**Background**

A regional education authority equips its technical colleges for robotics courses and buys by tender. Students mount their own arms, cameras and sensors on a drivable base. The authority needs a tracked robot chassis, battery-powered and steered by running its two tracks at different speeds. It expects to take 1,000 a year.

**Goals**

- Carry 15 kg of equipment, spread over a flat top. At least 400 x 200 mm of the top must be free of obstructions and accept M3 screws in many places.
- Reach 0.5 m/s on a level floor with that load.
- Climb 1:12 access ramps up to 5 m long with that load.
- Turn on the spot with that load, on hard floors and on short grass.
- Report each track's travel to within 10 mm.
- Let a student cut all drive power with one switch while the equipment is mounted.
- Let staff change the battery and the main fuse without removing the equipment.
- Let staff replace any single running wheel with hand tools.

**Constraints**

- Fit a storage bay 600 mm long, 400 mm wide and 150 mm high.
- Weigh no more than 5 kg with battery, without equipment.
- Leave 50 mm of free height under the middle of the vehicle, over a width of 200 mm.
- Run on the colleges' existing lithium packs: 11.1 V, 12 Ah, 150 x 64 x 34 mm, 0.7 kg, with an XT60 plug. The two drives together may draw 67 W at 11.1 V.
- Accept the colleges' UNO R3 control boards, 68.6 x 53.3 mm, and their game-pad receivers.
- Work indoors and outdoors in dry weather, with dust and grit from paving.

# The design

## What the tracks must pull

I size the drive for 19.5 kg: 15 kg of equipment and 4.5 kg of vehicle, or 191 N. Rolling loss is taken as 5 %. The track has 8 mm pitch and the sprocket 18 teeth, so the pitch radius is 23 mm and one turn moves the track 144 mm.

- **Level:** 191 x 0.05 / 2 x 0.023 = 0.11 N m per sprocket.
- **1:12 ramp:** 191 x (0.083 + 0.05) / 2 x 0.023 = 0.29 N m.
- **Turn on the spot:** the wheels scrub sideways, so the torque depends on how far the loaded wheels stand from the middle. This case sizes the drive.

## Making it turn

Eight road wheels a side at 57.8 mm pitch support the long track. If all of them bear, their mean distance from the middle is 116 mm. I raise the end wheels by 2 mm and their neighbours by 1 mm. On a hard floor only the middle four then bear, and the mean distance falls to 58 mm. With the tracks 305 mm apart and a floor friction of 0.5, a sprocket needs (0.5 x 191 x 58 / 305 + 4.8) x 0.023 = 0.53 N m.

| Choice | Option | Result |
|---|---|---|
| Wheel line | All eight level, tracks 305 mm apart | 0.94 N m in a turn: too much |
| | All eight level, tracks spread to the 400 mm limit (355 mm apart) | 0.83 N m: still too much |
| | **Ends raised, 305 mm apart** | 0.53 N m |
| Gearing of a 37 mm, 12 V motor | 50:1 | More torque, but 186 rpm gives 0.45 m/s: too slow |
| | **30:1** | 310 rpm gives 0.74 m/s |
| Current limit | 2 A | 0.42 N m: can't turn at 0.5 friction |
| | **3 A** | 0.6 N m; 2 x 3 x 11.1 = 67 W |
| Frame | Folded tub, open at the top | Battery reached only with the deck off |
| | **Two side plates, deck and cross members** | Open from below |

The motor gives 0.21 N m an ampere, so 3 A gives about 0.6 N m, or 26 N of pull a track. Its continuous rating is only 0.2 N m. Turns and ramps are therefore work for seconds, and a resettable fuse that holds 1.5 A guards each winding.

## Frame

Each 2.5 mm side plate carries all the axles of its side and has a flange under the deck. Both ends have the motor's hole pattern, so one piece serves left and right. At the front, the boss hole is the idler's slot.

The wheels load the plates from outside and try to spread their lower edges. Two trays and a front strap tie the plates together. The 2 mm deck spans 225 mm between the flanges. With 150 N spread over it, the stress through the holes on its centre line is 150 x 225 / 8 / 248 = 17 MPa.

The axles are rigid. At this speed I accept the harder ride and save sixteen sprung arms.

## Wheels that survive tightening

A free wheel is two discs joined by three brass pillars, each disc with a flanged 4 x 9 x 4 mm bearing. The track's guide horns run between the road wheels' discs with 0.7 mm a side. An M4 screw clamps the inner rings, a sleeve and a spacer against the plate.

The sleeve is 0.2 mm longer than the seated bearings need, and the outer bearing slides out to meet it. Tightening therefore can't load the balls. At 1.5 N m the screw pulls about 1,900 N through a sleeve end of 7.3 mm². That is 260 MPa, so sleeves and spacers are 7075.

## Sprockets and idlers

The motors sit in line at the rear, inside the plates, with the sprockets directly on their shafts. Each hub's bore stops on the shaft end, which puts the teeth in the track's line. The outer disc is keyed to the hub and drives the inner one through three pillars.

There is no outer bearing. At the current limit the shaft bends with 26 N x 21 mm = 0.55 N m at the gearbox boss, or 26 MPa in 6 mm steel. Track tension adds to that.

Each idler slides 4.5 mm in its slot. Moving it 4 mm takes up about 6.5 mm of track, less than one link. As drawn, only 0.5 mm is left for tightening, so a track that wears longer must lose a link. The idler's nut lies over this slot and bends the front strap's tab there. A simple sum gives about 230 MPa at 1.5 N m, above the yield of 5052, so the idlers' nuts get only 1 N m, which gives 230 / 1.5 = 153 MPa. Whether the idlers stay put at that torque is to be tested.

## Materials and processes at 1,000 a year

| Piece (per vehicle) | Material | Process and what it asks |
|---|---|---|
| Deck (1) | 5052, 2 mm | Laser cut, anodised; flat |
| Side plates (2) | 5052, 2.5 mm | Laser, one bend; flange holes drilled afterwards, since they start 2.4 mm from the bend |
| Battery tray, board carrier (1 each) | 5052, 2 mm | Laser, two bends |
| Front strap (1) | 5052, 2.5 mm | Laser, two bends; clinch holes drilled and reamed |
| Battery guard (1) | 5052, 1.5 mm | Laser, tumbled |
| Wheel discs (40), toothed discs (6) | 5052, 2 mm | Stamped: 40,000 and 6,000 a year pay for dies; bearing seats reamed |
| Drive discs (2) | 5052, 2 mm | Laser: 2,000 a year don't pay for a die |
| Drive hubs (2) | 6061-T6 | Turned, flats milled, cross hole tapped |
| Sleeves and spacers (44) | 7075-T6 | Turned from bar |
| Motor board (1) | FR4 | Four layers |

The main bought parts are the gearmotors with Hall encoders, bearings, pillars, battery, control board, receiver, switch and tracks. Each track has 147 acetal links on stainless pins, 45 mm wide.

## Power and cables

The battery lies between foam pads on its tray. An aluminium guard above it stops screws that come through the deck. The XT60 plug faces the open bay between the trays. The 15 A blade fuse hangs under the motor board over a window in its carrier. A 16 A rocker switch in the deck follows the fuse and cuts all the bridges.

One six-lead cable runs to each motor, held by a clip under the deck. The receiver's socket has a finer pitch, so no motor plug fits it.

## Assembly and service

1. Press in the clinch nuts and posts, and fit the boards to the carrier.
2. Screw the cross members to the right plate, then close the frame with the left.
3. Bolt on each wheel, then tighten its outer disc.
4. Fit the motors, then the sprockets.
5. Plug in the cables; fit the deck and the switch.
6. From below, strap in the battery and fit the fuse and plug.
7. Wrap the tracks, press in the last pins, set the idlers and tighten their nuts to 1 N m.

To change the battery, put the vehicle on blocks, pull the XT60 plug, open two bands, slide the pack forwards off the tray and lower it.

## Check against the brief

The model that follows still lacks the brakes and the lower current limit that they need, and the higher outer wheels with shorter tracks. All of these must be in before it is released. Its assembly notes also still give the idlers' nuts 1.5 N m and must be changed to 1 N m.

- **15 kg load:** met by calculation, with 17 MPa in the deck against a yield of 193 MPa. With one wheel carrying a whole side, I estimate 75 MPa in the side plate, or 75 x (26 + 0.5 x 29.5) / 26 = 118 MPa if it also scrubs sideways at 0.5 friction; to be tested.
- **Flat top:** met; 447 x 230 mm lies clear of the switch and screw heads, and the deck has 159 free holes for M3 screws.
- **0.5 m/s loaded:** met by calculation; at 11.1 V the motor stalls at 0.97 N m, which gives 0.74 x 11.1 / 12 x (1 - 0.11 / 0.97) = 0.61 m/s.
- **1:12 ramp:** the pull is there, but 0.29 N m exceeds the motor's rating for about 10 s. Heating to be tested.
- **Turning, hard floor:** the pull is enough up to a friction of about 0.58, or down to about 0.5 once the brakes take their share of the current, with the load near the middle. At 0.5 it takes over twice the motor's rating, so how long it can keep turning is to be tested. The friction on the colleges' floors is to be measured; if it exceeds 0.5, the tracks must stand further apart.
- **Turning, short grass:** missed at full load. All eight wheels sink in and bear, and even a friction of 0.3 needs 0.61 N m. It turns there only with less load. The outer four wheels a side must be raised further and the tracks shortened to suit, so that the middle four carry the load on grass too: at 0.5 that takes 0.53 N m, as on a hard floor, and more where grass adds to the rolling loss. How far, and whether the pull is then enough, is to be tested on grass, and the vehicle will rock more.
- **Travel to 10 mm:** the resolution is enough, since one motor turn is 144 / 30 = 4.8 mm of track. The error that play in the links adds over a long run is to be tested.
- **One switch:** met, if the equipment leaves the rear of the deck free; the 16 A switch carries 7.4 A at most.
- **Battery and fuse:** met, from below; the 64 mm pack comes down through the 128 mm gap ahead of its tray, and the fuse through a 72 x 48 mm window.
- **Single wheel:** met with 2.5 and 3 mm hex keys, a 7 mm spanner and a pin punch, after opening the track; the return rollers also need the deck off.
- **Storage bay:** met; about 544 x 350 x 126 mm over cleats and rocker, in a bay of 600 x 400 x 150 mm.
- **5 kg:** met without the brakes; specified at 4.0 kg, while my sum of the pieces is nearer 4.45 kg, which leaves 0.55 kg for them.
- **50 mm underneath:** met; 62 mm under the battery bands, over 238 mm. The side plates beside the tracks reach down to 14 mm.
- **Supply and drive power:** met without the brakes; the colleges' pack fits, and the drives draw 67 W at the current limit and 11.1 V. That limit must drop by what the brakes draw. With the vehicle at 5 kg, a turn at 0.5 friction takes 0.53 x 20 / 19.5 = 0.54 N m, or 2 x 0.54 / 0.21 x 11.1 = 57 W, which leaves the two brakes 10 W.
- **Control board and receiver:** the board is met; three posts match its holes. The receiver has its own socket on the motor board, but I assumed a 30 x 34 mm module for 3.3 V with six leads and a JST PH plug. The buyer must still say whether theirs match; if not, its place, supply, socket or plug must change.
- **Dry use with grit:** the bearings have only shields and the motors' tails are open. Life to be tested; if it is too short, the bearings need rubber seals and the tails need caps.

There is no brake. With the power off, only the gears' drag holds the vehicle on a slope. It could roll into someone, so each motor needs a spring-applied brake that grips when the switch cuts the power and holds at least 2 x 196 x 0.083 / 2 x 0.023 = 0.37 N m at the sprocket. That is twice what 20 kg needs to stand on the ramp, so that it also stops a vehicle on the move. Its room, weight and current are to be worked out.

design.py (build123d, millimetres) builds the pieces and their assembly, and ends with product, the parts list, where each made piece names the folder of its shop programs. Its other words: bodies: what moves as one, the first standing still; joins: how the copies of a body hold; joints: a tree, each at 0 in the pose drawn; flexible: thin and springy; couples: gears, screws, belts and cables; rolls: how it runs on the floor; cables: drawn only; order: each copy with the way it comes from, and how far; show: about six seconds of the product at work; along: threaded on before the wire is fixed; carries: the load of its use; yearly: how many are made in a year; spec: the ratings, loads, sizes and flows of such a product; drives: what moves each axis; tools: tool points with their payload. Part 1 of 2:

FILE: design.py
"""Tracked skid-steer chassis. X runs across (right is +X), Y along (the motors are at the rear, -Y), Z up."""
import math

from build123d import *


# ---------------------------------------------------------------- layout
SHEET = 2  # deck, discs, board carrier and battery tray
PLATE = 2.5  # side plates and front strap
PLATE_IN = 125  # inner face of a side plate
PLATE_OUT = PLATE_IN + PLATE
TRACK_X = 152.5  # middle of a track
DECK_Z = 117.5  # underside of the deck
WHEEL_Z = 29.5
WHEEL_PITCH = 57.8
WHEEL_RISES = (2, 1, 0, 0, 0, 0, 1, 2)  # on a hard floor the middle four bear, which halves the pull that a turn needs
ROAD_WHEELS = [((k - 3.5) * WHEEL_PITCH, WHEEL_Z + rise) for k, rise in enumerate(WHEEL_RISES)]
ROLLER_Y, ROLLER_Z = 64, 83
END_Y, END_Z = 245, 81.5  # sprockets at -END_Y, idlers at +END_Y
SIDES = {"right": 1, "left": -1}
M3_HOLE, M4_HOLE = 3.4, 4.3
M3_CLOSE = 3.2
CLINCH_NUTS = {3: (4.2, 6.3, 1.5), 4: (5.4, 7.9, 2)}  # self-clinching nuts and posts: hole, body, height
M3_CLINCH, M4_CLINCH = CLINCH_NUTS[3][0], CLINCH_NUTS[4][0]
LEAD_IN = 0.3

# ---------------------------------------------------------------- deck
DECK_L, DECK_W, DECK_CORNER = 494, 250, 6
DECK_HOLE = 3.5
GRID_YS = (73, 103, 133, 168, 198, 228)
GRID_XS = (70, 82, 94, 106, 118)
DECK_SCREWS = [(GRID_XS[-1], e * y) for e in (-1, 1) for y in (GRID_YS[0], GRID_YS[-1])]
FLANGE_HOLES = [(GRID_XS[-1], e * y) for e in (-1, 1) for y in GRID_YS[1:-1]]  # the grid's other holes over a side plate go through it too
END_SLOT_Y, END_SLOT_L = 237, 136
TIE_SLOT_X, TIE_SLOT_L = 43.5, 35
CABLE_HOLE, BIG_HOLE, BIG_HOLE_YS = 15, 23, (-179, 198)
CUT_OUT_Y = -215.5  # for the main switch
PAIRED_HOLES = [(20, -198), (20, -160), (42, -208), (42, -149), (20, -103), (25, -82), (51, -82),
                (42, 90), (20, 103), (20, 122), (42, 149), (20, 177), (42, 207)]
SINGLE_HOLES = [(0, -82), (0, 135), (0, 217), (-23, 87), (51, 90),
                (-104, -44), (-93, -20), (-104, 2), (-104, 44), (-87, 30), (-58, 30),
                (-33, -45), (-43, -22), (-43, 26), (-23, 2), (-23, 30), (-33, 43),
                (16, -24), (31, -31), (35, 0), (16, 24), (31, 29), (106, -30), (103, 0), (106, 30)]

# ---------------------------------------------------------------- side plate and cross members
FLANGE = 15  # over the outside of the bend
NOSE_Y, NOSE_TOP, NOSE_BOTTOM, SHOULDER_Z = 259, 95, 71, 102
WAIST = (227, 56)  # where the nose runs into the slope
LOBE_Z, LOBE_W, ARCH_Z, ARCH_RUN = 14, 12, 26, 6.5
SPARE_DROP = 9  # second axle hole under each road wheel
SPARE_Y = 203
CARRIER_Y, BATTERY_Y = -75, 75  # the middles of the two trays between the plates
TRAY_Z, TRAY_RISE, TRAY_TAB, TRAY_SCREWS = 53, 12.5, 22, (-22, 22)  # the top stands TRAY_RISE above the two screws at each end
TRAY_TOP = TRAY_Z + TRAY_RISE
TRAY_SCREW_YS = [y + v for y in (CARRIER_Y, BATTERY_Y) for v in TRAY_SCREWS]
TRAY_WINDOW, TRAY_WINDOW_X, TRAY_WINDOW_R = (30, 40), 95, 6  # beside the battery
STRAP_W, STRAP_RISE, STRAP_DROP = 20, 13.5, 13  # the strap between the idlers: its tabs reach so far above and below the axles
EAR_R = 5.25  # round the strap's own screw
TENSION_OUT, TENSION_IN = 0.5, 4

# ---------------------------------------------------------------- wheels
DISC_D = 47
WINDOW_IN, WINDOW_OUT, WINDOW_ARC, WINDOW_R = 12.5, 18.5, 70, 1.5
WHEEL_PILLAR, WHEEL_RING = 17, 8.5  # length, and radius of the screw circle
WIDE_PILLAR, WIDE_RING = 28, 11  # on sprockets and idlers
PILLAR_AF, PILLAR_THREAD = 4.7, 6
BEARING_BORE, BEARING_D, BEARING_W = 4, 9, 4  # F684ZZ
BEARING_FLANGE_D, BEARING_FLANGE, INNER_RING_D = 10.3, 1, 5.6
BEARING_SEAT = BEARING_D + 0.02  # a slip fit, bonded with retaining compound
SLEEVE_D, SLEEVE_BORE, NOSE_D, NOSE_L = 9, 4.1, 5.6, 1  # the noses touch the inner rings only
END_PLAY = 0.2  # the outer bearing slides in its seat until it stops on the sleeve, so that the axle can't load the balls
FOOT, WHEEL_FOOT_D, IDLER_FOOT_D, IDLER_SPIGOT = 3, 15, 18, 2.2  # a spacer's foot spreads its wheel's bending over the plate
WHEEL_TURNS = (15, 95, 10, 40, 65, 30, 90, 60)  # of each wheel's first window
ROLLER_TURNS = (15, 115)

# ---------------------------------------------------------------- track and sprocket
PITCH, LINKS, TRACK_W = 8, 147, 45
KNUCKLE_R, CLEAT_H, HORN_H = 2, 4, 8  # from the line of the pins
CLEAT_ROOT, CLEAT_TIP, CLEAT_END = 2.4, 1.6, 3.5
WEB_UNDER = 0.8
FREE_KNUCKLES = [(-19.5, -10.9), (-3.5, 3.5), (10.9, 19.5)]  # turn on the next link's pin
FAST_KNUCKLES = [(-22.5, -19.7), (-10.7, -3.7), (3.7, 10.7), (19.7, 22.5)]  # hold this link's pin
HORN_X, HORN_W = 6.6, 2.4
TOOTH_X = (WIDE_PILLAR + SHEET) / 2
TOOTH_ROOM, TOOTH_DEPTH = 3.4, 2.65
PIN_D, PIN_SUNK, PIN_PLAY, PIN_GRIP = 1.5, 0.4, 0.2, 0.04  # a pin is tight in its own link and turns in the next
TEETH, TIP_D, TIP_W, SEAT_R, SEAT_ARC = 18, 50, 1.4, 2.1, 62
PITCH_R = PITCH / 2 / math.sin(math.pi / TEETH)
TOOTHED_WINDOW = (12, 17.5, 60)
SPARE_RING, SPARE_D = 16.5, 2.5

# ---------------------------------------------------------------- gearmotor, 37 mm class, and its hub
GEARBOX_D, GEARBOX_L, CAN_D, CAN_L, CAP_L = 36.8, 22, 34.5, 27, 3
SHAFT_OFF, SHAFT_D, SHAFT_FLAT, SHAFT_END, FLAT_L = 7, 6, 5.4, 22, 12
BOSS_D, BOSS_H, BOSS_HOLE, MOTOR_RING = 12, 6.5, 12.3, 31
ROTOR_SHAFT, RATIO = 2, 30
TAIL = -GEARBOX_L - CAN_L - CAP_L
ENCODER_D, ENCODER_Z, PCB = 33, TAIL - 2.5, 1.6
MAGNET_D, MAGNET_L, MAGNET_Z = 14, 5, TAIL - 8
FRONT_PLATE, SEAM = 2.5, 0.3  # the gearbox's front plate, and the seam between it and the sleeve
STAKE_D, STAKE_ZS = 2.2, (8, 17)  # dents that hold the magnets, from the can's front
SOCKET_X = 14  # from the motor's middle to the back of its six-pin socket
MOTOR_HOLES = [(SHAFT_OFF + MOTOR_RING / 2 * math.cos(a), MOTOR_RING / 2 * math.sin(a))
               for a in (math.radians(30 + 60 * k) for k in range(6))]
EAR = (-MOTOR_HOLES[-1][0], MOTOR_HOLES[-1][1])  # from an idler's axle to the spare motor hole that takes the front strap's screw
HUB_D, HUB_PILOT, HUB_NECK, HUB_BORE = 15, 8.9, 6, 6.05
KEY_D, KEY_AF, KEY_L, KEY_PLAY = 8, 6.4, 1.8, 0.3  # two flats that drive the outer disc
SET_SCREW_Z, SET_SCREW_L, HUB_THREAD = 4.5, 5, 9
HUB_X = TRACK_X - WIDE_PILLAR / 2
HUB_FLOOR = PLATE_IN + SHAFT_END - HUB_X  # the bore's flat floor stops on the shaft's end, with the teeth in the track's line

# ---------------------------------------------------------------- electrics under the deck
CARRIER_W, FUSE_WINDOW, FUSE_WINDOW_X = 76, (72, 48), 74  # a hand reaches the fuse from below through this window
SHORT_POST, LONG_POST = 8, 22  # from the underside of the carrier
UNO_L, UNO_W, UNO_SOCKET_H, HEADER_PITCH = 68.6, 53.3, 8.5, 2.54  # Arduino UNO R3
UNO_HOLES, UNO_SPARE_HOLE = [(-20.32, -24.13), (31.75, -19.05), (31.75, 8.89)], (-19.05, 24.13)  # no screw head fits at the fourth
UNO_HEADERS = [(8, 2.54, -24.13), (6, 22.86, -24.13), (8, 20.32, 24.13), (10, -4.06, 24.13)]  # pins, x and y of the middle
BOARD_L, BOARD_W, BOARD_R = 130, 72, 3
BOARD_POSTS = [(s * (BOARD_L / 2 - 4), e * (BOARD_W / 2 - 4)) for s in (-1, 1) for e in (-1, 1)]
UNO_Z, BOARD_Z = TRAY_TOP - SHEET + SHORT_POST, TRAY_TOP - SHEET + LONG_POST
# Upright connectors: pins, pitch, pin, hole, length, width, height
MOTOR_PORT, MOTOR_PORTS = (6, 2.5, 0.64, 0.95, 17.4, 5.8, 7), [(50, -11), (-39, -11)]  # JST XH, 3 A; right and left motor
RECEIVER_PORT, RECEIVER_PORT_AT = (6, 2, 0.5, 0.75, 13.9, 4.5, 6), (-47, -31)  # JST PH, so that no motor's plug fits it
PORT_FLOOR, PORT_WALL, PLUG_PROUD, PORT_KEY, HEADER_HOLE = 2, 0.8, 3, 1.4, 1
GRIP = 0.04  # of a sprung contact on its blade or plug
# Lying connectors: pitch, hole, width, height, length of the nose, from the pins to the socket's back and to the parting, length of the plug's body
BATTERY_PORT, BATTERY_PORT_AT = (7.2, 2.7, 15.6, 8.2, 7.5, 4, 16.4, 14), (40.5, 20)  # XT60, 30 A; faces the open bay ahead of the board
SWITCH_PORT, SWITCH_PORT_AT = (5, 1.9, 10.2, 5.2, 6, 4, 8, 11), (57, 5.5)  # XT30, 15 A; faces right
FUSE_AT, FUSE_HOLDER, FUSE_LEGS, FUSE_HOLE = (46, 11), (16, 6.7, 7.4), (9.92, 3.4), 1.78  # Keystone 3568, under the board
FUSE_BODY, FUSE_BLADE, FUSE_PITCH = (10.9, 3.8, 8.8), (2.8, 0.8, 7), 8.1  # mini blade fuse, ISO 8820-3
RECEPTACLE, RECEPTACLE_BARREL, RECEPTACLE_GAP = (4.4, 9, 12), 11, 1  # insulated flag receptacle for a 6.3 mm tab
BATTERY, BATTERY_R = (150, 64, 34), 3
GUARD = (BATTERY[0], 76, 1.5)  # between the battery and screws that come through the deck
BAND_W, BAND_T, BAND_X, BAND_SLOT, PAD_W, PAD_T = 20, 1.5, 40, (24, 2.5), 20, 2
GUARD_Z = TRAY_TOP + BATTERY[2] + 2 * PAD_T  # foam lies under and over the battery
RECEIVER, RECEIVER_X = (30, 34, 9), -92
CLIP, CLIP_WALL, CLIP_X, CLIP_Y = 16, 1.5, 56, -160

# ---------------------------------------------------------------- main switch
ROCKER_SWITCH_L = 31  # rim length, in front of the panel
ROCKER_SWITCH_W = 25  # rim width
ROCKER_SWITCH_RIM = 2.2  # rim thickness
ROCKER_SWITCH_CUT_L = 28.5  # cut-out length
ROCKER_SWITCH_CUT_W = 22  # cut-out width
ROCKER_SWITCH_PANEL_MIN = 0.8  # thinnest panel
ROCKER_SWITCH_PANEL_MAX = 3  # thickest panel
ROCKER_SWITCH_DEPTH = 17  # body depth behind the panel's front, without the tabs
ROCKER_SWITCH_TILT = 8  # tilt of the rocker to either side
ROCKER_SWITCH_TAB_W = 6.3  # width of the push-on tabs
ROCKER_SWITCH_TAB_L = 9  # length of the tabs
ROCKER_SWITCH_TABS = [[0, 0], [10, 0]]  # tabs' places, x and y
CUT_OUT = (ROCKER_SWITCH_CUT_W, ROCKER_SWITCH_CUT_L + 0.2)  # in a panel over 1.5 thick

UP = (Align.CENTER, Align.CENTER, Align.MIN)
DOWN = (Align.CENTER, Align.CENTER, Align.MAX)


def polar(radius, degrees):
    return radius * math.cos(math.radians(degrees)), radius * math.sin(math.radians(degrees))


def corners(sketch, points):
    """The vertices of a sketch that lie at these points."""
    return [v for v in sketch.vertices() if any(math.dist((v.X, v.Y), p) < 0.01 for p in points)]


# ================================================================ frame
def make_deck():
    grid = [(x, y) for y in GRID_YS for x in GRID_XS if (x, y) != (GRID_XS[0], GRID_YS[-1])]
    holes = [(s * x, e * y) for x, y in grid for s in (-1, 1) for e in (-1, 1)]
    holes += [(s * x, y) for x, y in PAIRED_HOLES for s in (-1, 1)] + SINGLE_HOLES
    with BuildPart() as deck:
        with BuildSketch() as blank:
            Rectangle(DECK_W, DECK_L)
            chamfer(blank.vertices(), DECK_CORNER)
            with Locations(*holes):
                Circle(DECK_HOLE / 2, mode=Mode.SUBTRACT)
            with Locations((0, -END_SLOT_Y), (0, END_SLOT_Y)):
                SlotOverall(END_SLOT_L, DECK_HOLE, mode=Mode.SUBTRACT)
            with Locations(*[(s * TIE_SLOT_X, e * y) for y in GRID_YS[1:3] for s in (-1, 1) for e in (-1, 1)]):
                SlotOverall(TIE_SLOT_L, DECK_HOLE, mode=Mode.SUBTRACT)
            with Locations((0, -GRID_YS[1]), (0, GRID_YS[1])):
                Circle(CABLE_HOLE / 2, mode=Mode.SUBTRACT)
            with Locations(*[(0, y) for y in BIG_HOLE_YS]):
                Circle(BIG_HOLE / 2, mode=Mode.SUBTRACT)
            with Locations((0, CUT_OUT_Y)):
                RectangleRounded(*CUT_OUT, 0.4, mode=Mode.SUBTRACT)
        extrude(amount=SHEET)
    return deck.part


def side_plate_web(top):
    """The upright part of a side plate, up to the height top. Both ends take a motor, so one piece serves both sides."""
    feet = [(y + e * LOBE_W / 2, LOBE_Z) for y, _ in ROAD_WHEELS for e in (-1, 1)]
    arches = [(y + e * (LOBE_W / 2 + ARCH_RUN), ARCH_Z) for y, _ in ROAD_WHEELS for e in (-1, 1)][1:-1]
    nose = [WAIST, (NOSE_Y, NOSE_BOTTOM), (NOSE_Y, NOSE_TOP), (DECK_L / 2, SHOULDER_Z), (DECK_L / 2, top)]
    both = lambda points: [(e * y, z) for y, z in points for e in (-1, 1)]
    with BuildSketch() as web:
        Polygon(*sorted(feet + arches), *nose, *[(-y, z) for y, z in reversed(nose)], align=None)
        fillet(corners(web, arches + both([WAIST])), 12)
        fillet(corners(web, feet), 5)
        fillet(corners(web, both(nose[1:4])), 2)
        axles = [(y, z - drop) for y, z in ROAD_WHEELS for drop in (0, SPARE_DROP)] + both([(ROLLER_Y, ROLLER_Z)])
        with Locations(*axles, *[(y, TRAY_Z) for y in (*TRAY_SCREW_YS, -SPARE_Y, SPARE_Y)]):
            Circle(M4_HOLE / 2, mode=Mode.SUBTRACT)
        with Locations(*both([(END_Y + (TENSION_OUT - TENSION_IN) / 2, END_Z)])):  # for a gearbox's boss, or for an idler to slide in
            SlotCenterToCenter(TENSION_OUT + TENSION_IN, BOSS_HOLE, mode=Mode.SUBTRACT)
        with Locations(*both([(END_Y - u, END_Z + v) for u, v in MOTOR_HOLES])):
            Circle(M3_HOLE / 2, mode=Mode.SUBTRACT)
    return web.sketch


def make_side_plate():
    """Lies with its inner face on z = 0; x runs along the vehicle, y up from the floor."""
    bend = DECK_Z - 2 * PLATE
    web = side_plate_web(bend)
    with BuildPart() as plate:
        extrude(web, amount=PLATE, dir=(0, 0, 1))
        with BuildSketch(Plane.YZ):
            with Locations((bend, -PLATE)):
                Circle(2 * PLATE)
                Circle(PLATE, mode=Mode.SUBTRACT)
                Rectangle(2 * PLATE, 2 * PLATE, align=Align.MIN, mode=Mode.INTERSECT)
            with Locations((DECK_Z, -PLATE)):
                Rectangle(PLATE, FLANGE - 2 * PLATE, align=Align.MAX)
        extrude(amount=DECK_L / 2, both=True)
        for holes, d in ((DECK_SCREWS, M3_CLINCH), (FLANGE_HOLES, M3_HOLE)):
            with Locations(*[Location((y, DECK_Z, x - PLATE_IN), (-90, 0, 0)) for x, y in holes]):
                Hole(d / 2, PLATE)
    return plate.part


def cross_member(thickness, width, rise, tab):
    """Spans between the plates, with a tab turned down at each end; its top lies at z = rise."""
    with BuildPart() as member:
        with BuildSketch(Plane.XZ) as section:
            with Locations((0, rise)):
                Rectangle(2 * PLATE_IN, tab, align=(Align.CENTER, Align.MAX))
            fillet(section.vertices().group_by(Axis.Y)[-1], 2 * thickness)
            with Locations((0, rise - thickness)):
                RectangleRounded(2 * (PLATE_IN - thickness), 2 * tab, thickness, align=(Align.CENTER, Align.MAX), mode=Mode.SUBTRACT)
        extrude(amount=width / 2, both=True)
    return member.part


def tray(width, window, window_xs):
    """Two clinch nuts in each tab keep it level; they lie at z = 0."""
    member = cross_member(SHEET, width, TRAY_RISE, TRAY_TAB)
    with BuildPart() as part:
        add(member)
        fillet(part.edges().filter_by(Axis.X).group_by(Axis.Z)[0], 2)
        with Locations(*[(0, v) for v in TRAY_SCREWS]):
            Cylinder(M4_CLINCH / 2, 2 * PLATE_OUT, rotation=(0, 90, 0), mode=Mode.SUBTRACT)
        with BuildSketch(Plane.XY.offset(TRAY_RISE)):
            with Locations(*[(x, 0) for x in window_xs]):
                RectangleRounded(*window, TRAY_WINDOW_R)
        extrude(amount=-SHEET, mode=Mode.SUBTRACT)
    return part.part


def make_battery_tray():
    return tray(BATTERY[1], TRAY_WINDOW, (-TRAY_WINDOW_X, TRAY_WINDOW_X))


def make_board_carrier():
    plain_tray = tray(CARRIER_W, FUSE_WINDOW, (FUSE_WINDOW_X,))
    with BuildPart() as carrier:
        add(plain_tray)
        with Locations(*[(x, y, TRAY_RISE) for x, y in UNO_HOLES + BOARD_POSTS]):  # for M3 clinch posts
            Hole(M3_CLINCH / 2, SHEET)
    return carrier.part


def make_battery_guard():
    """The two bands pass through its slots, and keep it when they are opened."""
    with BuildPart() as guard:
        with BuildSketch():
            RectangleRounded(*GUARD[:2], 4)
            with GridLocations(2 * BAND_X, BATTERY[1] + BAND_SLOT[1], 2, 2):
                SlotOverall(*BAND_SLOT, mode=Mode.SUBTRACT)
        extrude(amount=GUARD[2])
    return guard.part


def strap_tab():
    """The flat of the front strap's tab, round the idler's axle; the ear points to the rear."""
    half, top, end, shoulder = STRAP_W / 2, STRAP_RISE - 2 * PLATE, EAR[0] - EAR_R, EAR[1] + EAR_R
    rounded = [(-half, shoulder), (end, shoulder), (end, -STRAP_DROP), (half, -STRAP_DROP)]
    with BuildSketch() as tab:
        Polygon((half, top), (-half, top), *rounded, align=None)
        fillet(corners(tab, rounded), 4)
        with Locations(((TENSION_OUT - TENSION_IN) / 2, 0)):  # each idler slides by itself
            SlotCenterToCenter(TENSION_OUT + TENSION_IN, M4_HOLE, mode=Mode.SUBTRACT)
    return tab.sketch


def make_front_strap():
    """The idlers' axles lie on the x axis."""
    member, tab = cross_member(PLATE, STRAP_W, STRAP_RISE, 2 * PLATE + 1), strap_tab()
    with BuildPart() as strap:
        add(member)
        with BuildSketch(Plane.YZ.offset(-PLATE_IN), Plane.YZ.offset(PLATE_IN - PLATE)):
            add(tab)
            with Locations(EAR):
                Circle(M3_CLINCH / 2, mode=Mode.SUBTRACT)
        extrude(amount=PLATE)
    return strap.part


def row(count, pitch):
    return [(k - (count - 1) / 2) * pitch for k in range(count)]


def make_motor_board():
    with BuildPart() as board:
        with BuildSketch():
            RectangleRounded(BOARD_L, BOARD_W, BOARD_R)
            with Locations(*BOARD_POSTS):
                Circle(M3_CLOSE / 2, mode=Mode.SUBTRACT)
            with Locations(*[(x + u, y) for pins, x, y in UNO_HEADERS for u in row(pins, HEADER_PITCH)]):
                Circle(HEADER_HOLE / 2, mode=Mode.SUBTRACT)
            with Locations(*MOTOR_PORTS), GridLocations(0, MOTOR_PORT[1], 1, MOTOR_PORT[0]):
                Circle(MOTOR_PORT[3] / 2, mode=Mode.SUBTRACT)
            with Locations(BATTERY_PORT_AT), GridLocations(BATTERY_PORT[0], 0, 2, 1):
                Circle(BATTERY_PORT[1] / 2, mode=Mode.SUBTRACT)
            with Locations(SWITCH_PORT_AT), GridLocations(0, SWITCH_PORT[0], 1, 2):
                Circle(SWITCH_PORT[1] / 2, mode=Mode.SUBTRACT)
            with Locations(FUSE_AT), GridLocations(*FUSE_LEGS, 2, 2):
                Circle(FUSE_HOLE / 2, mode=Mode.SUBTRACT)
            with Locations(RECEIVER_PORT_AT), GridLocations(RECEIVER_PORT[1], 0, RECEIVER_PORT[0], 1):
                Circle(RECEIVER_PORT[3] / 2, mode=Mode.SUBTRACT)
        extrude(amount=PCB)
    return board.part


# ================================================================ wheels
def windows(inner, outer, arc):
    """Three curved windows, the first on the x axis."""
    with BuildSketch() as window:
        Circle(outer)
        Circle(inner, mode=Mode.SUBTRACT)
        Polygon((0, 0), polar(2 * outer, -arc / 2), polar(2 * outer, arc / 2), align=None, mode=Mode.INTERSECT)
        fillet([v for v in window.vertices() if abs(v.Y) > 1], WINDOW_R)
    with BuildSketch() as three:
        with PolarLocations(0, 3):
            add(window.sketch)
    return three.sketch


def make_wheel_disc():
    openings = windows(WINDOW_IN, WINDOW_OUT, WINDOW_ARC)
    with BuildPart() as disc:
        with BuildSketch():
            Circle(DISC_D / 2)
            add(openings, mode=Mode.SUBTRACT)
            with PolarLocations(WHEEL_RING, 3, 60):
                Circle(M3_CLOSE / 2, mode=Mode.SUBTRACT)
        extrude(amount=SHEET)
        with Locations((0, 0, SHEET)):  # for an F684ZZ bearing
            CounterSinkHole(BEARING_SEAT / 2, BEARING_SEAT / 2 + LEAD_IN, counter_sink_angle=90)
    return disc.part


def toothed_blank():
    """A sprocket disc without its centre hole; a seat for a link's knuckle lies on the x axis."""
    step = 360 / TEETH
    tip = step / 2 - math.degrees(TIP_W / TIP_D)
    across, along = polar(SEAT_R, 180 - SEAT_ARC)
    seat_r, seat = math.hypot(PITCH_R + across, along), math.degrees(math.atan2(along, PITCH_R + across))
    openings = windows(*TOOTHED_WINDOW)
    with BuildSketch() as blank:
        with BuildLine():
            for a in (k * step for k in range(TEETH)):
                Line(polar(TIP_D / 2, a - tip), polar(seat_r, a - seat))
                ThreePointArc(polar(seat_r, a - seat), polar(PITCH_R - SEAT_R, a), polar(seat_r, a + seat))
                Line(polar(seat_r, a + seat), polar(TIP_D / 2, a + tip))
                Line(polar(TIP_D / 2, a + tip), polar(TIP_D / 2, a + step - tip))
        make_face()
        fillet([v for v in blank.vertices() if math.hypot(v.X, v.Y) > TIP_D / 2 - 0.01], 0.6)
        add(openings, mode=Mode.SUBTRACT)
        with PolarLocations(WIDE_RING, 3, 60):
            Circle(M3_CLOSE / 2, mode=Mode.SUBTRACT)
        with PolarLocations(SPARE_RING, 3, 60):
            Circle(SPARE_D / 2, mode=Mode.SUBTRACT)
    return blank.sketch


def make_toothed_disc():
    blank = toothed_blank()
    with BuildPart() as disc:
        extrude(blank, amount=SHEET, dir=(0, 0, 1))
        with Locations((0, 0, SHEET)):  # for an F684ZZ bearing, or for the hub's pilot
            CounterSinkHole(BEARING_SEAT / 2, BEARING_SEAT / 2 + LEAD_IN, counter_sink_angle=90)
    return disc.part


def make_drive_disc():
    blank = toothed_blank()
    with BuildPart() as disc:
        extrude(blank, amount=SHEET, dir=(0, 0, 1))
        with BuildSketch():
            Circle((KEY_D + KEY_PLAY) / 2)
            Rectangle(KEY_AF + KEY_PLAY, 2 * KEY_D, mode=Mode.INTERSECT)
        extrude(amount=SHEET, mode=Mode.SUBTRACT)
    return disc.part


def make_drive_hub():
    """The shoulder for the inner disc is z = 0; the set screw comes in from +x."""
    with BuildPart() as hub:
        Cylinder(HUB_PILOT / 2, HUB_NECK, align=DOWN)
        Cylinder(HUB_D / 2, WIDE_PILLAR, align=UP)
        Cylinder(KEY_D / 2, WIDE_PILLAR + KEY_L, align=UP)
        rims = hub.edges().filter_by(GeomType.CIRCLE)
        chamfer([e for e in rims if e.radius > HUB_PILOT / 2 + 1 or not -1 < e.center().Z < WIDE_PILLAR + 1], LEAD_IN)
        with Locations((KEY_AF / 2 + 2, 0, WIDE_PILLAR), (-KEY_AF / 2 - 2, 0, WIDE_PILLAR)):
            Box(4, KEY_D, KEY_L, align=UP, mode=Mode.SUBTRACT)
        with Locations((0, 0, -HUB_NECK)):  # for the motor's 6 mm D shaft
            Cylinder(HUB_BORE / 2, HUB_NECK + HUB_FLOOR, align=UP, mode=Mode.SUBTRACT)
            Cone(HUB_BORE / 2 + LEAD_IN, HUB_BORE / 2, LEAD_IN, align=UP, mode=Mode.SUBTRACT)
        with Locations((0, 0, WIDE_PILLAR + KEY_L)):
            Hole(2, HUB_THREAD)  # M4
        with Locations(Location((0, 0, SET_SCREW_Z), (0, 90, 0))):
            Cylinder(2, HUB_D, align=UP, mode=Mode.SUBTRACT)  # M4
    return hub.part


def sleeve_length(pillar):
    return pillar + 2 * (SHEET + BEARING_FLANGE - BEARING_W) + END_PLAY


def spacer_length(pillar):
    return TRACK_X - pillar / 2 - SHEET - BEARING_FLANGE - PLATE_OUT


def sleeve_profile(pillar):
    """(radius, z) along the outside of the sleeve between two bearings."""
    length, cone = sleeve_length(pillar), NOSE_L + (SLEEVE_D - NOSE_D) / 2
    return [(NOSE_D / 2, 0), (NOSE_D / 2, NOSE_L), (SLEEVE_D / 2, cone),
            (SLEEVE_D / 2, length - cone), (NOSE_D / 2, length - NOSE_L), (NOSE_D / 2, length)]


def spacer_profile():
    length, cone = spacer_length(WHEEL_PILLAR), NOSE_L + (SLEEVE_D - NOSE_D) / 2
    return [(WHEEL_FOOT_D / 2 - LEAD_IN, 0), (WHEEL_FOOT_D / 2, LEAD_IN), (WHEEL_FOOT_D / 2, FOOT), (SLEEVE_D / 2, FOOT + 1),
            (SLEEVE_D / 2, length - cone), (NOSE_D / 2, length - NOSE_L), (NOSE_D / 2, length)]


def idler_spacer_profile():
    """The spigot slides in the plate's slot, and the foot bears on both sides of it."""
    length, spigot = spacer_length(WIDE_PILLAR), BOSS_HOLE / 2 - 0.1
    return [(spigot - 0.4, -IDLER_SPIGOT), (spigot, 0.4 - IDLER_SPIGOT), (spigot, 0), (IDLER_FOOT_D / 2, 0), (IDLER_FOOT_D / 2, FOOT),
            (NOSE_D / 2, length - NOSE_L), (NOSE_D / 2, length)]


def bush(profile):
    with BuildPart() as turned:
        with BuildSketch(Plane.XZ):
            Polygon((SLEEVE_BORE / 2, profile[0][1]), *profile, (SLEEVE_BORE / 2, profile[-1][1]), align=None)
        revolve(axis=Axis.Z)
        chamfer([e for e in turned.edges().filter_by(GeomType.CIRCLE) if e.radius < SLEEVE_BORE / 2 + 0.01], LEAD_IN)
    return turned.part


def make_wheel_sleeve():
    return bush(sleeve_profile(WHEEL_PILLAR))


def make_idler_sleeve():
    return bush(sleeve_profile(WIDE_PILLAR))


def make_wheel_spacer():
    return bush(spacer_profile())


def make_idler_spacer():
    return bush(idler_spacer_profile())


# ================================================================ track
def tooth_windows():
    """The room for the sprocket's teeth, through the link's spine."""
    with BuildPart() as room:
        with BuildSketch(Plane.XZ):
            with Locations((-TOOTH_X, -TOOTH_DEPTH), (TOOTH_X, -TOOTH_DEPTH)):
                Trapezoid(TOOTH_ROOM, TOOTH_DEPTH + KNUCKLE_R, 91.5, align=(Align.CENTER, Align.MIN))
        extrude(amount=PITCH / 2, both=True)
    return room.part


def make_track_link():
    """A link holds its own pin at y = -4 and turns on the next link's at y = 4. The horns point to +z, the cleat to -z."""
    room = tooth_windows()
    rows = [(PITCH / 2, FREE_KNUCKLES), (-PITCH / 2, FAST_KNUCKLES)]
    with BuildPart() as link:
        with BuildSketch(Plane.YZ) as spine:
            Polygon((-CLEAT_TIP / 2, -CLEAT_H), (CLEAT_TIP / 2, -CLEAT_H), (CLEAT_ROOT / 2, -WEB_UNDER), (CLEAT_ROOT / 2, KNUCKLE_R),
                    (-CLEAT_ROOT / 2, KNUCKLE_R), (-CLEAT_ROOT / 2, -WEB_UNDER), align=None)
            fillet(spine.vertices().group_by(Axis.Y)[0], 0.5)
        extrude(amount=TRACK_W / 2, both=True)
        with BuildSketch(Plane.XZ):  # the cleat falls away at both ends
            Polygon((TRACK_W / 2 - CLEAT_END, -CLEAT_H), (TRACK_W / 2, -CLEAT_H), (TRACK_W / 2, -KNUCKLE_R), align=None)
            mirror(about=Plane.YZ)
        extrude(amount=CLEAT_ROOT, both=True, mode=Mode.SUBTRACT)
        for y, knuckles in rows:  # webs
            for x0, x1 in knuckles:
                with Locations(((x0 + x1) / 2, y / 2, KNUCKLE_R)):
                    Box(x1 - x0, PITCH / 2, KNUCKLE_R + WEB_UNDER, align=DOWN)
        add(room, mode=Mode.SUBTRACT)
        for y, knuckles in rows:
            for x0, x1 in knuckles:
                with Locations(Location((x0, y, 0), (0, 90, 0))):
                    Cylinder(KNUCKLE_R, x1 - x0, align=UP)
        with Locations(Location((0, -PITCH / 2, 0), (0, 90, 0))):
            Cylinder((PIN_D - PIN_GRIP) / 2, TRACK_W, mode=Mode.SUBTRACT)
        with Locations(Location((0, (PITCH - PIN_PLAY) / 2, 0), (0, 90, 0))):  # the taut chain has the pitch
            Cylinder((PIN_D + PIN_PLAY) / 2, TRACK_W, mode=Mode.SUBTRACT)
        for x in (-HORN_X, HORN_X):  # guide horns, which run between a wheel's discs
            with BuildSketch(Plane((x, -0.5, KNUCKLE_R))):
                Rectangle(HORN_W, 3.4)
            with BuildSketch(Plane((x, -0.4, HORN_H))):
                Rectangle(HORN_W - 0.8, 1.4)
            loft(ruled=True)
    return link.part


def make_track_pin():
    with BuildPart() as pin:
        Cylinder(PIN_D / 2, TRACK_W - 2 * PIN_SUNK, rotation=(0, 90, 0))
    return pin.part


def half_track(pitch):
    """(y, z) of the pins of a taut track, from under the middle, round the idler, to the link over the middle."""
    rim = DISC_D / 2 + KNUCKLE_R
    wheels = [*((wheel, rim) for wheel in ROAD_WHEELS[-3:]), ((END_Y, END_Z), PITCH_R), ((ROLLER_Y, ROLLER_Z), rim), ((-ROLLER_Y, ROLLER_Z), rim)]
    pins, heading = [(0, WHEEL_Z - rim)], 0
    for _ in range(LINKS // 2):
        (y, z), turns = pins[-1], []
        for centre, radius in wheels:
            far = math.dist(centre, (y, z))
            aside = math.asin(min(radius / far, 1))  # the link touches a plain wheel
            if radius == PITCH_R and far < math.hypot(radius, pitch):
                aside = math.acos((far ** 2 + pitch ** 2 - radius ** 2) / (2 * far * pitch))  # its pin drops into a seat
            turns.append((math.atan2(centre[1] - z, centre[0] - y) - aside - heading + 1e-6) % math.tau - 1e-6)
        heading += min(turns)
        pins.append((y + pitch * math.cos(heading), z + pitch * math.sin(heading)))
    return pins


def track_pins():
    """All pins of one track; the play in the knuckles takes up what the loop is too long or too short."""
    pitch = PITCH
    for _ in range(4):
        pitch += (half_track(pitch)[-1][0] - pitch / 2) / (LINKS / 2)
    half = half_track(pitch)
    return half + [(-y, z) for y, z in half[:0:-1]]


PINS = track_pins()


def make_track():
    """The closed chain of links and pins, as it lies round the wheels."""
    link, pin = make_track_link(), make_track_pin()
    with BuildPart() as pinned:
        add(link)
        with Locations((0, -PITCH / 2)):
            add(pin)
    with BuildPart() as track:
        with Locations(*[Location((0, (a[0] + b[0]) / 2, (a[1] + b[1]) / 2), (math.degrees(math.atan2(b[1] - a[1], b[0] - a[0])), 0, 0))
                         for a, b in zip(PINS, PINS[1:] + PINS[:1])]):
            add(pinned.part, clean=False)
    return track.part


def seat_angle(y):
    """The direction from the toothed wheel at y to the highest pin that it holds."""
    seated = [p for p in PINS if abs(math.dist(p, (y, END_Z)) - PITCH_R) < 0.01]
    pin = max(seated, key=lambda p: p[1])
    return math.degrees(math.atan2(pin[1] - END_Z, pin[0] - y))


# ================================================================ bought parts
SCREW_HEADS = {3: (5.5, 3, 2.5), 4: (7, 4, 3)}  # ISO 4762: diameter, height, key
FLANGE_NUT = (7, 4.6, 10, 0.8)  # M4: across flats, height, the flange's diameter and edge


def make_screw(d, length):
    head, height, key = SCREW_HEADS[d]
    with BuildPart() as screw:
        Cylinder(head / 2, height, align=UP)
        chamfer(screw.edges().sort_by(Axis.Z)[-1], d / 12)
        Cylinder(d / 2, length, align=DOWN)
        chamfer(screw.edges().sort_by(Axis.Z)[0], 0.12 * d)
        with BuildSketch(Plane.XY.offset(height)):
            RegularPolygon(key / 2, 6, major_radius=False)
        extrude(amount=-0.55 * height, mode=Mode.SUBTRACT)
    return screw.part


def make_flange_nut():
    flats, height, flange, edge = FLANGE_NUT
    with BuildPart() as nut:
        with BuildSketch():
            RegularPolygon(flats / 2, 6, major_radius=False)
        extrude(amount=height)
        Cylinder(flange / 2, edge, align=UP)
        with Locations((0, 0, edge)):
            Cone(flange / 2, flats / 2 - 0.1, 0.7, align=UP)
        Hole(2)
    return nut.part


def make_set_screw():
    with BuildPart() as screw:
        Cylinder(2, SET_SCREW_L, align=DOWN)
        chamfer(screw.edges().sort_by(Axis.Z)[0], 0.45)
        with BuildSketch():
            RegularPolygon(1, 6, major_radius=False)
        extrude(amount=-2, mode=Mode.SUBTRACT)
    return screw.part


def make_washer():
    with BuildPart() as washer:
        Cylinder(4.5, 0.8, align=UP)
        Hole(M4_HOLE / 2)
    return washer.part


def make_pillar(length):
    with BuildPart() as pillar:
        with BuildSketch():
            RegularPolygon(PILLAR_AF / 2, 6, major_radius=False, rotation=30)
        extrude(amount=length)
        with Locations((0, 0, 0), (0, 0, length - PILLAR_THREAD)):
            Cylinder(1.5, PILLAR_THREAD, align=UP, mode=Mode.SUBTRACT)
    return pillar.part


def make_bearing_outer():
    """Outer ring with balls and shields; the flange seats on z = 0."""
    back = BEARING_FLANGE - BEARING_W
    with BuildPart() as ring:
        Cylinder(BEARING_FLANGE_D / 2, BEARING_FLANGE, align=UP)
        Cylinder(BEARING_D / 2, -back, align=DOWN)
        with Locations((0, 0, BEARING_FLANGE), (0, 0, back)):
            Cylinder(3.8, 0.6, mode=Mode.SUBTRACT)  # the shields lie back from the faces
        Hole(INNER_RING_D / 2 + 0.03)
    return ring.part


def make_bearing_inner():
    with BuildPart() as ring:
        with Locations((0, 0, BEARING_FLANGE)):
            Cylinder(INNER_RING_D / 2, BEARING_W, align=DOWN)
        Hole(BEARING_BORE / 2)
    return ring.part


# The gearmotor's parts share one origin: the output shaft in the gearbox's front face. The motor's middle lies at +x.
def make_gearbox():
    with BuildPart() as gearbox:
        Cylinder(BOSS_D / 2, BOSS_H, align=UP)
        chamfer(gearbox.edges().sort_by(Axis.Z)[-1], 0.8)
        with Locations((SHAFT_OFF, 0)):
            Cylinder(GEARBOX_D / 2, GEARBOX_L, align=DOWN)
        fillet(gearbox.edges().sort_by(Axis.Z)[0], 0.8)
        with BuildSketch(Plane((SHAFT_OFF, 0, -FRONT_PLATE))):
            Circle(GEARBOX_D / 2 + 1)
            Circle(GEARBOX_D / 2 - SEAM, mode=Mode.SUBTRACT)
        extrude(amount=-SEAM, mode=Mode.SUBTRACT)
        with Locations(*MOTOR_HOLES):
            Hole(1.5, 3.5)
        with Locations((0, 0, BOSS_H)):
            Hole(SHAFT_D / 2 + 0.03, BOSS_H + GEARBOX_L - 5.4)
        with Locations((SHAFT_OFF, 0, -GEARBOX_L)):
            Cylinder(4.1, 7, align=UP, mode=Mode.SUBTRACT)  # room for the motor's pinion
    return gearbox.part


def make_output_shaft():
    with BuildPart() as shaft:
        with Locations((0, 0, SHAFT_END)):
            Cylinder(SHAFT_D / 2, SHAFT_END + GEARBOX_L - 5.5, align=DOWN)
        chamfer(shaft.edges().sort_by(Axis.Z)[-1], 0.4)
        with Locations((SHAFT_FLAT, 0, SHAFT_END)):
            Box(SHAFT_D, SHAFT_D, FLAT_L, align=DOWN, mode=Mode.SUBTRACT)
    return shaft.part


def make_motor_can():
    with BuildPart() as can:
        with Locations((SHAFT_OFF, 0, -GEARBOX_L)):
            Cylinder(CAN_D / 2, CAN_L, align=DOWN)
            fillet(can.edges().sort_by(Axis.Z)[-1], 1.2)
            Hole(ROTOR_SHAFT / 2 + 0.03)  # front bush
        with Locations((SHAFT_OFF, 0, -GEARBOX_L - 2.5)):
            Cylinder(CAN_D / 2 - 1, CAN_L, align=DOWN, mode=Mode.SUBTRACT)
        with BuildSketch(Plane((SHAFT_OFF, 0, -GEARBOX_L - 4))):  # two ferrite magnets
            Circle(CAN_D / 2 - 0.9)
            Circle(12, mode=Mode.SUBTRACT)
            Rectangle(CAN_D, 8, mode=Mode.SUBTRACT)
        extrude(amount=-17)
        with Locations(*[(SHAFT_OFF + e * CAN_D / 2, 0, TAIL + CAP_L) for e in (-1, 1)]):
            Box(4, 7, 3, align=UP, mode=Mode.SUBTRACT)  # notches that clock the brush cap
        with Locations((SHAFT_OFF, 0, TAIL + CAP_L)), PolarLocations(CAN_D / 2, 4, 45):
            Box(0.8, 2, 1.5, align=UP, mode=Mode.SUBTRACT)  # where the can is crimped on to the cap
        with Locations(*[(SHAFT_OFF, e * CAN_D / 2, -GEARBOX_L - z) for e in (-1, 1) for z in STAKE_ZS]):
            Cylinder(STAKE_D / 2, 0.8, rotation=(90, 0, 0), mode=Mode.SUBTRACT)
    return can.part


def make_brush_cap():
    with BuildPart() as cap:
        with Locations((SHAFT_OFF, 0, TAIL)):
            Cylinder(CAN_D / 2, CAP_L, align=UP)
            Cylinder(5, TAIL - ENCODER_Z, align=DOWN)  # rear bush
            Hole(ROTOR_SHAFT / 2 + 0.03)
        with Locations((SHAFT_OFF, -12, TAIL), (SHAFT_OFF, 12, TAIL)):
            Box(3, 0.6, TAIL - ENCODER_Z, align=DOWN)  # terminals
        with Locations((SHAFT_OFF, -5.55, TAIL + CAP_L), (SHAFT_OFF, 5.55, TAIL + CAP_L)):
            Box(3, 5, 4, align=UP)  # brushes
    return cap.part


def make_motor_rotor():
    with BuildPart() as rotor:
        with Locations((SHAFT_OFF, 0, 6 - GEARBOX_L)):
            Cylinder(ROTOR_SHAFT / 2, 6 - GEARBOX_L - MAGNET_Z + MAGNET_L, align=DOWN)
            Cylinder(3.75, 5.9, align=DOWN)  # pinion
        with Locations((SHAFT_OFF, 0, -GEARBOX_L - 4)):
            Cylinder(11.5, 17, align=DOWN)  # wound armature
        with Locations((SHAFT_OFF, 0, TAIL + CAP_L + 0.1)):
            Cylinder(3, 6, align=UP)  # commutator
    return rotor.part


def make_encoder_board():
    with BuildPart() as board:
        with Locations((SHAFT_OFF, 0, ENCODER_Z)):
            Cylinder(ENCODER_D / 2, PCB, align=DOWN)
            Hole(2)
        with Locations((SHAFT_OFF, 0, ENCODER_Z - PCB)):
            with PolarLocations(MAGNET_D / 2 + 2, 2, 135, 180):
                Box(1.6, 4, 7, align=DOWN)  # Hall sensors
            with Locations((0, -12), (0, 12)):
                Box(4, 2.5, 1.5, align=DOWN)  # solder on the motor's terminals
            with Locations((-12.5, 0)), GridLocations(0, 3, 1, 4):
                Box(2, 1.2, 0.8, align=DOWN)  # resistors, capacitor and lamp
            with Locations((SOCKET_X - 2, 0)), GridLocations(0, MOTOR_PORT[1], 1, MOTOR_PORT[0]):
                Box(3.6, 0.7, 0.7, align=DOWN)  # the socket's solder tails
    return board.part


def make_encoder_magnet():
    with BuildPart() as magnet:
        with Locations((SHAFT_OFF, 0, MAGNET_Z)):
            Cylinder(MAGNET_D / 2, MAGNET_L, align=DOWN)
            chamfer(magnet.edges().filter_by(GeomType.CIRCLE), 0.4)
            Hole(ROTOR_SHAFT / 2)
        with BuildSketch(Plane((SHAFT_OFF, 0, MAGNET_Z - MAGNET_L))):  # the hollow between ring and hub
            Circle(MAGNET_D / 2 - 2.5)
            Circle(ROTOR_SHAFT, mode=Mode.SUBTRACT)
        extrude(amount=1, mode=Mode.SUBTRACT)
    return magnet.part


ENCODER_PORT = Location((SHAFT_OFF + SOCKET_X, 0, ENCODER_Z - PCB - MOTOR_PORT[5] / 2), (0, 90, 0))


def port_shell(port):
    length, width, height = port[4:]
    with BuildPart() as shell:
        Box(width, length, height, align=UP)
        with Locations((0, 0, PORT_FLOOR)):
            Box(width - 2 * PORT_WALL, length - 2 * PORT_WALL, height, align=UP, mode=Mode.SUBTRACT)
        with Locations((width / 2, 0, PORT_FLOOR)), GridLocations(0, (port[0] - 1) * port[1], 1, 2):
            Box(2 * PORT_WALL, PORT_KEY + 0.2, height, align=UP, mode=Mode.SUBTRACT)  # keyways
    return shell.part


def make_encoder_socket():
    shell = port_shell(MOTOR_PORT)
    with BuildPart() as socket:
        with Locations(ENCODER_PORT):
            add(shell)
    return socket.part


def make_port_socket(port):
    pins, pitch, pin = port[:3]
    shell = port_shell(port)
    with BuildPart() as socket:
        add(shell)
        with Locations(*[(0, v) for v in row(pins, pitch)]):
            Box(pin, pin, 3.2, align=DOWN)
    return socket.part


def make_port_plug(port):
    length, width, height = port[4:]
    with BuildPart() as plug:
        with Locations((0, 0, PORT_FLOOR)):
            Box(width - 2 * PORT_WALL - 0.1, length - 2 * PORT_WALL - 0.1, height + PLUG_PROUD - PORT_FLOOR, align=UP)
        with Locations((width / 2 - PORT_WALL, 0, PORT_FLOOR)), GridLocations(0, (port[0] - 1) * port[1], 1, 2):
            Box(2 * PORT_WALL, PORT_KEY, height + PLUG_PROUD - PORT_FLOOR, align=UP)  # keys
    return plug.part


# The halves of a lying connector share one origin: between the socket's pins, on the board. The mouth faces +y.
def lying_body(port, y0, y1, inset=0):
    """A length of the section, whose two cut corners key it."""
    width, height = port[2:4]
    with BuildPart() as body:
        with BuildSketch(Plane.XZ.offset(-y0)) as section:
            with Locations((0, height / 2)):
                Rectangle(width - 2 * inset, height - 2 * inset)
            chamfer(section.vertices().group_by(Axis.X)[0], height / 4 - inset / 2)
        extrude(amount=y0 - y1)
    return body.part


def lying_socket(port, shrouded):
    pitch, hole, _, height, nose, back, parting, _ = port
    body, mouth = lying_body(port, back, parting), lying_body(port, parting - nose * shrouded, parting + nose * (not shrouded), PORT_WALL)
    with BuildPart() as socket:
        add(body)
        add(mouth, mode=Mode.SUBTRACT if shrouded else Mode.ADD)
        with Locations((0, 0, height / 2)), GridLocations(pitch, 0, 2, 1):  # the pins, bent down into the board
            Cylinder(hole / 2 - 0.1, height / 2 + 3, align=DOWN)
        with Locations((0, back / 2, height / 2)), GridLocations(pitch, 0, 2, 1):
            Box(hole, back + hole, hole - 0.4)
    return socket.part


def lying_plug(port, shrouded):
    nose, _, parting, length = port[4:]
    body = lying_body(port, parting, parting + length)
    mouth = lying_body(port, parting - nose * (not shrouded), parting + nose * shrouded, PORT_WALL + (GRIP if shrouded else -GRIP) / 2)
    with BuildPart() as plug:
        add(body)
        add(mouth, mode=Mode.SUBTRACT if shrouded else Mode.ADD)
    return plug.part


def make_battery_socket():
    return lying_socket(BATTERY_PORT, shrouded=True)


def make_battery_plug():
    return lying_plug(BATTERY_PORT, shrouded=False)


def make_switch_socket():
    return lying_socket(SWITCH_PORT, shrouded=False)


def make_switch_plug():
    return lying_plug(SWITCH_PORT, shrouded=True)


def make_fuse_holder():
    """Hangs under the motor board, whose underside is z = 0."""
    with BuildPart() as holder:
        Box(*FUSE_HOLDER, align=DOWN)
        with GridLocations(*FUSE_LEGS, 2, 2):
            Box(0.5, 1.5, 2.8, align=UP)
        with Locations((0, 0, -FUSE_HOLDER[2])), GridLocations(FUSE_PITCH, 0, 2, 1):
            Box(FUSE_BLADE[0], FUSE_BLADE[1] - GRIP, FUSE_BLADE[2], align=UP, mode=Mode.SUBTRACT)
    return holder.part


def make_fuse():
    with BuildPart() as fuse:
        Box(*FUSE_BODY, align=DOWN)
        with GridLocations(FUSE_PITCH, 0, 2, 1):
            Box(*FUSE_BLADE, align=UP)
    return fuse.part


def make_header(pins):
    """Hangs under the motor board, whose underside is z = 0."""
    with BuildPart() as header:
        Box(pins * HEADER_PITCH - 0.1, 2.5, 2.5, align=DOWN)
        with Locations(*[(u, 0, 3) for u in row(pins, HEADER_PITCH)]):
            Box(0.64, 0.64, 13, align=DOWN)
    return header.part


def make_control_board():
    with BuildPart() as board:
        with BuildSketch():
            RectangleRounded(UNO_L, UNO_W, 1)
            with Locations(*UNO_HOLES, UNO_SPARE_HOLE):
                Circle(M3_CLOSE / 2, mode=Mode.SUBTRACT)
        extrude(amount=PCB)
    return board.part

def make_control_parts():
    """What stands on the control board: USB socket, power jack, chips and the header sockets."""
    with BuildPart() as parts:
        with Locations((0, 0, PCB)):
            Box(UNO_L - 14, UNO_W - 12, 0.2, align=UP)  # the small parts
            with Locations((-32.6, 11.5)):
                Box(16, 12, 10.8, align=UP)
            with Locations((-29.2, -18)):
                Box(13.6, 9, 10.8, align=UP)
            with Locations((14, -4)):
                Box(7, 7, 1.4, align=UP)
            with Locations((-14, 8)):
                Box(4, 10, 1.7, align=UP)
            for pins, x, y in UNO_HEADERS:
                with Locations((x, y)):
                    Box(pins * HEADER_PITCH, HEADER_PITCH, UNO_SOCKET_H, align=UP)
                with Locations((x, 0.9 * y)):
                    Box(pins * HEADER_PITCH - 4, 4, 0.2, align=UP)
                with Locations(*[(x + u, y, 1) for u in row(pins, HEADER_PITCH)]):
                    Box(0.62, 0.62, UNO_SOCKET_H, align=UP, mode=Mode.SUBTRACT)  # contacts that grip 0.64 mm pins
        with Locations((-40.6, 11.5, PCB + 5.6)):
            Box(16, 8.4, 7.8, mode=Mode.SUBTRACT)
    return parts.part


def make_post(length):
    with BuildPart() as post:
        Cylinder(M3_CLINCH / 2, length, align=UP)
        Hole(1.5)
    return post.part


def make_clinch_nut(d):
    shank, body, height = CLINCH_NUTS[d]
    with BuildPart() as nut:
        Cylinder(body / 2, height, align=UP)
        Cylinder(shank / 2, 0.9, align=DOWN)
        Hole(d / 2)
    return nut.part


def make_receiver():
    with BuildPart() as receiver:
        Box(*RECEIVER, align=UP)
        fillet(receiver.edges().filter_by(Axis.Z), 4)
        fillet(receiver.edges().group_by(Axis.Z)[-1], 1.5)
    return receiver.part


def make_cable_clip():
    """Its sticky back is z = 0; the leads run along y and slip in from +x."""
    with BuildPart() as clip:
        Box(CLIP, CLIP, CLIP_WALL, align=DOWN)
        fillet(clip.edges().filter_by(Axis.Z), 1.5)
        Box(CLIP, CLIP / 2, 3 * CLIP_WALL, align=DOWN)
        with Locations((CLIP_WALL, 0, -CLIP_WALL)):
            Box(CLIP, CLIP / 2, CLIP_WALL, align=DOWN, mode=Mode.SUBTRACT)
        with Locations((CLIP / 2 - CLIP_WALL, 0, -2 * CLIP_WALL)):
            Cylinder(0.7, CLIP / 2, rotation=(90, 0, 0))  # the bead that keeps them in
    return clip.part


def make_rocker_switch_housing():
    with BuildPart() as housing:
        with Locations((0, 0, ROCKER_SWITCH_RIM / 2)):
            Box(ROCKER_SWITCH_L, ROCKER_SWITCH_W, ROCKER_SWITCH_RIM)
        fillet(housing.edges().filter_by(Axis.Z), 1)
        chamfer(housing.faces().sort_by(Axis.Z)[-1].edges(), 0.5)
        with Locations((0, 0, -ROCKER_SWITCH_DEPTH / 2)):
            Box(ROCKER_SWITCH_CUT_L - 0.3, ROCKER_SWITCH_CUT_W - 0.3, ROCKER_SWITCH_DEPTH)
        with BuildSketch(Plane.XZ):  # snap wedges at both ends; their slopes take every panel thickness
            end = ROCKER_SWITCH_CUT_L / 2 - 0.2
            Polygon((end, -ROCKER_SWITCH_PANEL_MIN), (end + 0.75, -ROCKER_SWITCH_PANEL_MAX - 0.4), (end, -ROCKER_SWITCH_DEPTH * 0.65), align=None)
            mirror(about=Plane.YZ)
        extrude(amount=ROCKER_SWITCH_CUT_W * 0.22, both=True)
        with Locations((0, 0, -2.5 - ROCKER_SWITCH_L / 10)):  # well for the rocker
            Box(ROCKER_SWITCH_CUT_L - 2.3, ROCKER_SWITCH_CUT_W - 1.7, ROCKER_SWITCH_L, align=(Align.CENTER, Align.CENTER, Align.MIN), mode=Mode.SUBTRACT)
        with Locations(Location((0, 0, ROCKER_SWITCH_RIM / 2), (90, 0, 0))):
            Cylinder(0.65, ROCKER_SWITCH_CUT_W - 0.8, mode=Mode.SUBTRACT)  # the rocker's pivots snap in here
        with Locations(*[(x, y, -ROCKER_SWITCH_DEPTH - ROCKER_SWITCH_TAB_L / 2) for x, y in ROCKER_SWITCH_TABS]):
            Box(0.8, ROCKER_SWITCH_TAB_W, ROCKER_SWITCH_TAB_L)
        with Locations(*[Location((x, y, -ROCKER_SWITCH_DEPTH - ROCKER_SWITCH_TAB_L * 0.6), (0, 90, 0)) for x, y in ROCKER_SWITCH_TABS]):
            Cylinder(ROCKER_SWITCH_TAB_W / 7, 2, mode=Mode.SUBTRACT)
    return housing.part


def make_rocker_switch_rocker():
    r, slope = ROCKER_SWITCH_CUT_L / 2 - 1.3, math.tan(math.radians(ROCKER_SWITCH_TILT))
    top = ROCKER_SWITCH_RIM / 2 + 0.3  # height of the V's bottom above the pivot
    with BuildPart() as level:
        with BuildSketch(Plane.XZ):
            Circle(r)
            Polygon((0, top), (r, top + r * slope), (r, -2), (-r, -2), (-r, top + r * slope), align=None, mode=Mode.INTERSECT)
        extrude(amount=ROCKER_SWITCH_CUT_W / 2 - 1, both=True)
        with Locations(Location((0, 0, 0), (90, 0, 0))):
            Cylinder(0.6, ROCKER_SWITCH_CUT_W - 0.9)
        with BuildSketch(Plane(Location((0.55 * r, 0, top + 0.55 * r * slope), (0, -ROCKER_SWITCH_TILT, 0)))):
            Rectangle(r * 0.4, 0.6)  # I: on
        extrude(amount=-0.2, mode=Mode.SUBTRACT)
        with BuildSketch(Plane(Location((-0.55 * r, 0, top + 0.55 * r * slope), (0, ROCKER_SWITCH_TILT, 0)))):
            Circle(r * 0.2)  # O: off
            Circle(r * 0.2 - 0.5, mode=Mode.SUBTRACT)
        extrude(amount=-0.2, mode=Mode.SUBTRACT)
    with BuildPart() as rocker:
        with Locations(Location((0, 0, ROCKER_SWITCH_RIM / 2), (0, -ROCKER_SWITCH_TILT, 0))):
            add(level.part)
    return rocker.part


def make_switch_receptacle():
    """The tab comes in at z = 0, and the lead leaves toward -y."""
    thickness, _, height = RECEPTACLE
    with BuildPart() as receptacle:
        Box(*RECEPTACLE, align=DOWN)
        with Locations(Location((0, 0, thickness / 2 - height + 0.3), (90, 0, 0))):
            Cylinder(thickness / 2 - 0.1, RECEPTACLE_BARREL, align=UP)
        Box(0.8 - GRIP, ROCKER_SWITCH_TAB_W, ROCKER_SWITCH_TAB_L - RECEPTACLE_GAP, align=DOWN, mode=Mode.SUBTRACT)
    return receptacle.part


def make_battery():
    with BuildPart() as battery:
        Box(*BATTERY, align=UP)
        fillet(battery.edges(), BATTERY_R)
    return battery.part


def make_battery_pad():
    with BuildPart() as pad:
        Box(BATTERY[0], PAD_W, PAD_T, align=UP)
    return pad.part


def make_battery_band():
    """Drawn tight round the tray, the pads, the battery and its guard."""
    with BuildPart() as band:
        with BuildSketch(Plane.YZ) as inside:
            with Locations((0, -SHEET)):
                Rectangle(BATTERY[1], SHEET + GUARD_Z - TRAY_TOP + GUARD[2], align=(Align.CENTER, Align.MIN))
            held = inside.sketch_local
            offset(amount=BAND_T)
            add(held, mode=Mode.SUBTRACT)
        extrude(amount=BAND_W / 2, both=True)
    return band.part


# ================================================================ placing
def axle(side, y, z, turn=0):
    """A frame in the vehicle's middle plane whose z points out to that side; its x is turned from +Y toward +Z."""
    return Location(Plane((0, y, z), x_dir=(0, *polar(1, turn)), z_dir=(side, 0, 0)))


def out(x):
    return Pos(0, 0, x)


def inward(x):
    return Pos(0, 0, x) * Rot(180, 0, 0)


def ring(radius):
    return [Rot(0, 0, a) * Pos(radius, 0, 0) for a in (60, 180, 300)]


# Each wheel: name, side, y, z and turn. The copies of every piece are numbered in the order of these lists.
PLAIN = [(f"{name} road wheel {k + 1}", s, y, z, WHEEL_TURNS[k]) for name, s in SIDES.items() for k, (y, z) in enumerate(ROAD_WHEELS)]
PLAIN += [(f"{name} return roller {k + 1}", s, y, ROLLER_Z, ROLLER_TURNS[k]) for name, s in SIDES.items() for k, y in enumerate((-ROLLER_Y, ROLLER_Y))]
IDLERS = [(f"{name} idler", s, END_Y, END_Z, seat_angle(END_Y)) for name, s in SIDES.items()]
SPROCKETS = [(f"{name} drive", s, -END_Y, END_Z, seat_angle(-END_Y)) for name, s in SIDES.items()]
plain, idlers, sprockets = ([axle(*wheel[1:]) for wheel in wheels] for wheels in (PLAIN, IDLERS, SPROCKETS))
built = [(at, WHEEL_PILLAR, WHEEL_RING) for at in plain] + [(at, WIDE_PILLAR, WIDE_RING) for at in idlers + sprockets]
free = built[:-len(sprockets)]
motors = [axle(s, -END_Y, END_Z) * out(PLATE_IN) for s in SIDES.values()]
tray_ends = [axle(s, y, TRAY_Z) for y in TRAY_SCREW_YS for s in SIDES.values()]
strap_ends = [axle(s, END_Y + EAR[0], END_Z + EAR[1]) for s in SIDES.values()]
deck_screws = [Pos(s * x, y, DECK_Z) for s in SIDES.values() for x, y in DECK_SCREWS]
carrier, uno, board = (Pos(0, CARRIER_Y, z) for z in (TRAY_TOP, UNO_Z, BOARD_Z))
switch = Location((0, CUT_OUT_Y, DECK_Z + SHEET), (0, 0, 90))  # in the deck's cut-out, in reach from above and behind
receptacles = [switch * Pos(x, y, -ROCKER_SWITCH_DEPTH - RECEPTACLE_GAP) for x, y in ROCKER_SWITCH_TABS]
